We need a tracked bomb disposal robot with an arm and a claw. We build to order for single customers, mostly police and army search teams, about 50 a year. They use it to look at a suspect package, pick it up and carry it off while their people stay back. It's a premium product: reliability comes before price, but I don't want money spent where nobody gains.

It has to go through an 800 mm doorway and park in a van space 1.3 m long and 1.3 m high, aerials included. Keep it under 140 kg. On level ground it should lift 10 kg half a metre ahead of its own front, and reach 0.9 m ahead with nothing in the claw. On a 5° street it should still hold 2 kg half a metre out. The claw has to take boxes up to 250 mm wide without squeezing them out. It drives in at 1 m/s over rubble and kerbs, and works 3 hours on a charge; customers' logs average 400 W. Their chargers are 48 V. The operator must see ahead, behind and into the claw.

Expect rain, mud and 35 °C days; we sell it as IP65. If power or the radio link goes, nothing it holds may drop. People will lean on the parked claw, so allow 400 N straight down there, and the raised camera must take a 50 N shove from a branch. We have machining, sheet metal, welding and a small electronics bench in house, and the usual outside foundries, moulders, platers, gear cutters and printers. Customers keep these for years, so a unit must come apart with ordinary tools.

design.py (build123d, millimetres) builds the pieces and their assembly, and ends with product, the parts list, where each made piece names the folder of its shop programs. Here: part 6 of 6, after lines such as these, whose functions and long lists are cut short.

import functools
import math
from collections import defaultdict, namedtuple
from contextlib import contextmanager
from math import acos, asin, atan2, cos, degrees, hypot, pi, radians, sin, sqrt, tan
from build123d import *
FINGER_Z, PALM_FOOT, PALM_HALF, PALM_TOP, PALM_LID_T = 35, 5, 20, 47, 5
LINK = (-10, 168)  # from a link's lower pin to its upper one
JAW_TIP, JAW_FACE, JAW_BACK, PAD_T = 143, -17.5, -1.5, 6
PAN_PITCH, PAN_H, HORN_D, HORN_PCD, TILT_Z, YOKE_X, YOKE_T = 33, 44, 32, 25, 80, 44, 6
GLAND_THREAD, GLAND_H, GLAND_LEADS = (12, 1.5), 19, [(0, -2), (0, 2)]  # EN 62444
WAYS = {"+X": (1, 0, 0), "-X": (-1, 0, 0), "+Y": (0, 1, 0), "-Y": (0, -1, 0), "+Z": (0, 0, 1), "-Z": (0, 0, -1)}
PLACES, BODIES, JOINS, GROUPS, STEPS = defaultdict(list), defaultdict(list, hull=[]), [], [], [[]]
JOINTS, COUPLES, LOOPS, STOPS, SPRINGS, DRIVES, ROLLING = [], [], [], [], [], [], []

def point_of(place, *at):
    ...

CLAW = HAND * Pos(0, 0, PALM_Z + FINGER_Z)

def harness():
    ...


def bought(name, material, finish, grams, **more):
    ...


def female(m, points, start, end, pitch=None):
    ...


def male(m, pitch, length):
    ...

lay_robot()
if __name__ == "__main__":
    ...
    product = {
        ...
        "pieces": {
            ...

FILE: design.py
            "Charging socket": bought("charging and tether socket M22 with cap, 60 V 10 A, IP67", "PA6", "black plastic", 30, threads=male(22, 1, 18)),
            "Aerial base": bought("glass-fibre whip aerial 1.4 GHz on a folding base", "aluminium", "#77797d paint", 50, threads=male(16, 1, 14)),
            "Aerial knuckle": bought("glass-fibre whip aerial 1.4 GHz on a folding base", "brass", "black paint", 70),
            "Aerial whip": bought("glass-fibre whip aerial 1.4 GHz on a folding base", "glass fibre", "#a9b5c4 plastic", 130),
            "Panel nut M10": bought("panel nut M10 x 1", "brass", "nickel", 2, threads=female(10, [(0, 0)], 0, 3, 1)),
            "Panel nut M16": bought("panel nut M16 x 1", "brass", "nickel", 3, threads=female(16, [(0, 0)], 0, 4, 1)),
            "Panel nut M20": bought("panel nut M20 x 1", "brass", "nickel", 6, threads=female(20, [(0, 0)], 0, 4, 1)),
            "Panel nut M22": bought("panel nut M22 x 1", "brass", "nickel", 7, threads=female(22, [(0, 0)], 0, 4, 1)),
            "Panel seal M10": bought("flat sealing washer 10 x 18 x 1, EPDM", "rubber EPDM", "black rubber", 0.3),
            "Panel seal M16": bought("flat sealing washer 16 x 20 x 1, EPDM", "rubber EPDM", "black rubber", 0.3),
            "Panel seal M22": bought("flat sealing washer 22 x 30 x 1, EPDM", "rubber EPDM", "black rubber", 0.3),
            "Nipple seal": bought("flat sealing washer 24 x 32 x 1, EPDM", "rubber EPDM", "black rubber", 0.4),
            "Vent plug": bought("pressure-equalising membrane vent M22, IP67", "PA6", "black plastic", 12, threads=male(22, 1, 18)),
            "Blanking plug": bought("blanking plug M10 x 1, IP67", "PA6", "black plastic", 3, threads=male(10, 1, 8)),
            "Grommet": bought("sealing grommet for a 3 mm cable in a 4.5 mm hole", "rubber EPDM", "black rubber", 0.1),
            "Clinch nut": {"bought": "CLINCH M4"},
            "Clinch stud": {"bought": "STUD M4x15"},
            "Lock nut M4": {"bought": "ISO10511 M4", "finish": "zinc steel"},
            "Cable gland": bought("cable gland M12 x 1.5 with O-ring and an insert for two 3 mm leads, IP68", "brass", "nickel", 15, threads=male(*GLAND_THREAD, YOKE_T)),
            "Cable bush": bought("nylon push-in cable bush for a 9 mm hole", "PA6", "black plastic", 0.2),
            "Button screw M3x6": {"bought": "ISO7380 M3x6", "finish": "zinc steel"},
            "Button screw M3x8": {"bought": "ISO7380 M3x8", "finish": "zinc steel"},
            "Button screw M3x12": {"bought": "ISO7380 M3x12", "finish": "zinc steel"},
            "Button screw M4x8": {"bought": "ISO7380 M4x8", "finish": "zinc steel"},
            "Button screw M4x10": {"bought": "ISO7380 M4x10", "finish": "zinc steel"},
            "Button screw M4x12": {"bought": "ISO7380 M4x12", "finish": "zinc steel"},
            "Button screw M5x16": {"bought": "ISO7380 M5x16", "finish": "zinc steel"},
            "Button screw M6x8": {"bought": "ISO7380 M6x8", "finish": "zinc steel"},
            "Button screw M8x16": {"bought": "ISO7380 M8x16", "finish": "zinc steel"},
            "Cap screw M3x8": {"bought": "ISO4762 M3x8", "finish": "zinc steel"},
            "Cap screw M3x10": {"bought": "ISO4762 M3x10", "finish": "zinc steel"},
            "Cap screw M3x12": {"bought": "ISO4762 M3x12", "finish": "zinc steel"},
            "Cap screw M3x16": {"bought": "ISO4762 M3x16", "finish": "zinc steel"},
            "Cap screw M4x12": {"bought": "ISO4762 M4x12", "finish": "zinc steel"},
            "Cap screw M4x20": {"bought": "ISO4762 M4x20", "finish": "zinc steel"},
            "Cap screw M4x40": {"bought": "ISO4762 M4x40", "finish": "zinc steel"},
            "Cap screw M5x16": {"bought": "ISO4762 M5x16", "finish": "zinc steel"},
            "Cap screw M5x20": {"bought": "ISO4762 M5x20", "finish": "zinc steel"},
            "Cap screw M5x25": {"bought": "ISO4762 M5x25", "finish": "zinc steel"},
            "Cap screw M6x16": {"bought": "ISO4762 M6x16", "finish": "zinc steel"},
            "Cap screw M6x20": {"bought": "ISO4762 M6x20", "finish": "zinc steel"},
            "Cap screw M6x25": {"bought": "ISO4762 M6x25", "finish": "zinc steel"},
            "Cap screw M6x30": {"bought": "ISO4762 M6x30", "finish": "zinc steel"},
            "Cap screw M8x16": {"bought": "ISO4762 M8x16", "finish": "zinc steel"},
            "Cap screw M8x20": {"bought": "ISO4762 M8x20", "finish": "zinc steel"},
            "Cap screw M8x35": {"bought": "ISO4762 M8x35", "finish": "zinc steel"},
            "Cap screw M10x25": {"bought": "ISO4762 M10x25", "finish": "zinc steel"},
            "Countersunk screw M3x8": {"bought": "ISO10642 M3x8", "finish": "zinc steel"},
            "Countersunk screw M3x10": {"bought": "ISO10642 M3x10", "finish": "zinc steel"},
            "Countersunk screw M3x14": {"bought": "ISO10642 M3x14", "finish": "zinc steel"},
            "Countersunk screw M4x12": {"bought": "ISO10642 M4x12", "finish": "zinc steel"},
            "Countersunk screw M4x16": {"bought": "ISO10642 M4x16", "finish": "zinc steel"},
            "Countersunk screw M4x20": {"bought": "ISO10642 M4x20", "finish": "zinc steel"},
            "Countersunk screw M4x25": {"bought": "ISO10642 M4x25", "finish": "zinc steel"},
            "Countersunk screw M5x12": {"bought": "ISO10642 M5x12", "finish": "zinc steel"},
            "Countersunk screw M5x16": {"bought": "ISO10642 M5x16", "finish": "zinc steel"},
            "Countersunk screw M5x20": {"bought": "ISO10642 M5x20", "finish": "zinc steel"},
            "Countersunk screw M6x16": {"bought": "ISO10642 M6x16", "finish": "zinc steel"},
            "Countersunk screw M8x20": {"bought": "ISO10642 M8x20", "finish": "zinc steel"},
            "Countersunk screw M8x25": {"bought": "ISO10642 M8x25", "finish": "zinc steel"},
            "Set screw M5x6": {"bought": "ISO4026 M5x6", "finish": "zinc steel"},
        },
        "bodies": BODIES,
        "joins": JOINS,  # bought seals, bushes, pins and nuts have their interference as sold, and are drawn at nominal size
        "joints": JOINTS,  # each range is the axis's whole travel; near the stowed pose the controller narrows it to clear hull and aerials
        "stops": STOPS,
        "loops": LOOPS,
        "couples": COUPLES,  # the tracks circulate, but are listed with the hull
        "springs": SPRINGS,
        "drives": DRIVES,
        # Load chart, on the whole moment: about the front wheels, arm and payload together may use 75 % of what the chassis holds, which is
        # 341 N m on the level. The computer works both out from the joint angles, the load sensor and its tilt sensor, and stops any move of
        # arm or tracks that would pass the limit. In the worst pose, jaws and wrist then reach so many metres from the turret axis:
        #                       10 kg   5 kg   2 kg   empty
        #   level               0.9     1.05   1.2    1.3
        #   5 degrees downhill  0.65    0.8    0.95   1.05
        #   10 degrees          0.4     0.55   0.65   0.8      on steeper ground the arm stays stowed
        # With the springs settled, the centre of mass stays at least 43 behind the front wheels, and 32 at 10 degrees. The tracks are held to
        # 70 % of the speed from which a dead stop would tip the robot: 1.2 m/s stowed, and 0.12 down to 0.08 m/s at the chart's edge.
        "tools": [{"on": "Palm-1", "at": point_of(CLAW, 0, 0, LINK[1] + JAW_TIP / 2), "payload_kg": 10}],
        "rolls": {"along": [0, -1, 0], "wheels": ROLLING, "driven_by": "left 4 wheel"},
        # 48 V battery rail: the 25 Ah pack gives 80 A and is fused 100 A; all supply limits together come to 72 A. It feeds the
        #   contactor and, through a 5 A fuse and the main switch, the converter. Charger or tether, 8 A at most, come in on the power
        #   board through an ideal diode and a 10 A fuse, so the pack never feeds the socket or its lead.
        # 48 V drive rail: behind the two-pole contactor, and clamped at 57 V by the brake chopper. Without it the spring brakes close.
        #   The start button latches a relay that only the stop button or the main switch releases. Behind that latch the computer
        #   precharges both poles, and closes the contactor once both read within 7 V of the pack; a pole that stays up after a stop has
        #   welded, and bars the next start. When the radio link fails it ramps all drives to rest, and only then drops the contactor.
        #   Tracks: a controller each, 40 A in the motor and 25 A from the rail, on 6 mm2 wires; motor, brake and encoder have a lead
        #   each, and CAN goes to the computer.
        #   Turret: fused 5 A, limited to 3 A. Arm: fused 20 A, on two 2.5 mm2 leads; its drivers draw at most 5 A (shoulder, elbow),
        #   2.4 A (wrist) and 1.3 A (roll, claw), 15 A in all. CAN runs from the computer through all six drivers, in at one socket and
        #   out at another; a link in the last one's spare socket terminates it.
        #   Turret, shoulder, elbow and wrist: motor (8 A at most), encoder, angle sensor and brake (0.3 A) have a lead each to their
        #   driver, and the load sensor to the shoulder's. Roll and claw: motor, brake and absolute encoder leads run through the pod
        #   and the wrist axle, the claw's by way of the slip ring (9 of its 12 ways).
        # 12 V rail, 12 A: from the converter to the radio and the computer, whose ports feed lamps, cameras, the pan and tilt
        #   actuators, the lamp button and the two accessory sockets. One unbroken lead (single-pair Ethernet and 12 V) runs up the arm
        #   to the video encoder, which feeds the wrist camera. This rail stays on after a stop.
        "cables": harness(),
        "order": GROUPS + STEPS[0],
        "show": [
            {"move": {"left track": 240, "right track": 240, "shoulder": 100, "elbow": 75, "wrist": 110, "pan": 25, "tilt": 20}, "seconds": 2},
            {"move": {"shoulder": 115, "elbow": 56, "wrist": 38, "grip": 55, "pan": -5}, "seconds": 1.2},
            {"move": {"grip": 15}, "seconds": 0.8},
            {"move": {"shoulder": 85, "elbow": 70, "wrist": 75}, "seconds": 1},
            {"move": {"turret": 50, "claw roll": 90, "pan": 30, "left track": 120, "right track": 120}, "seconds": 1.4},
        ],
        "spec": {"grams": 110000, "size": [1180, 700, None], "volts": 48, "watts": 400, "ip": 65, "run_hours": 3, "loads": [{"on": "Palm-1", "newtons": 400, "way": WAYS["-Z"], "at": point_of(CLAW, 0, 0, PALM_TOP)}]},
    }
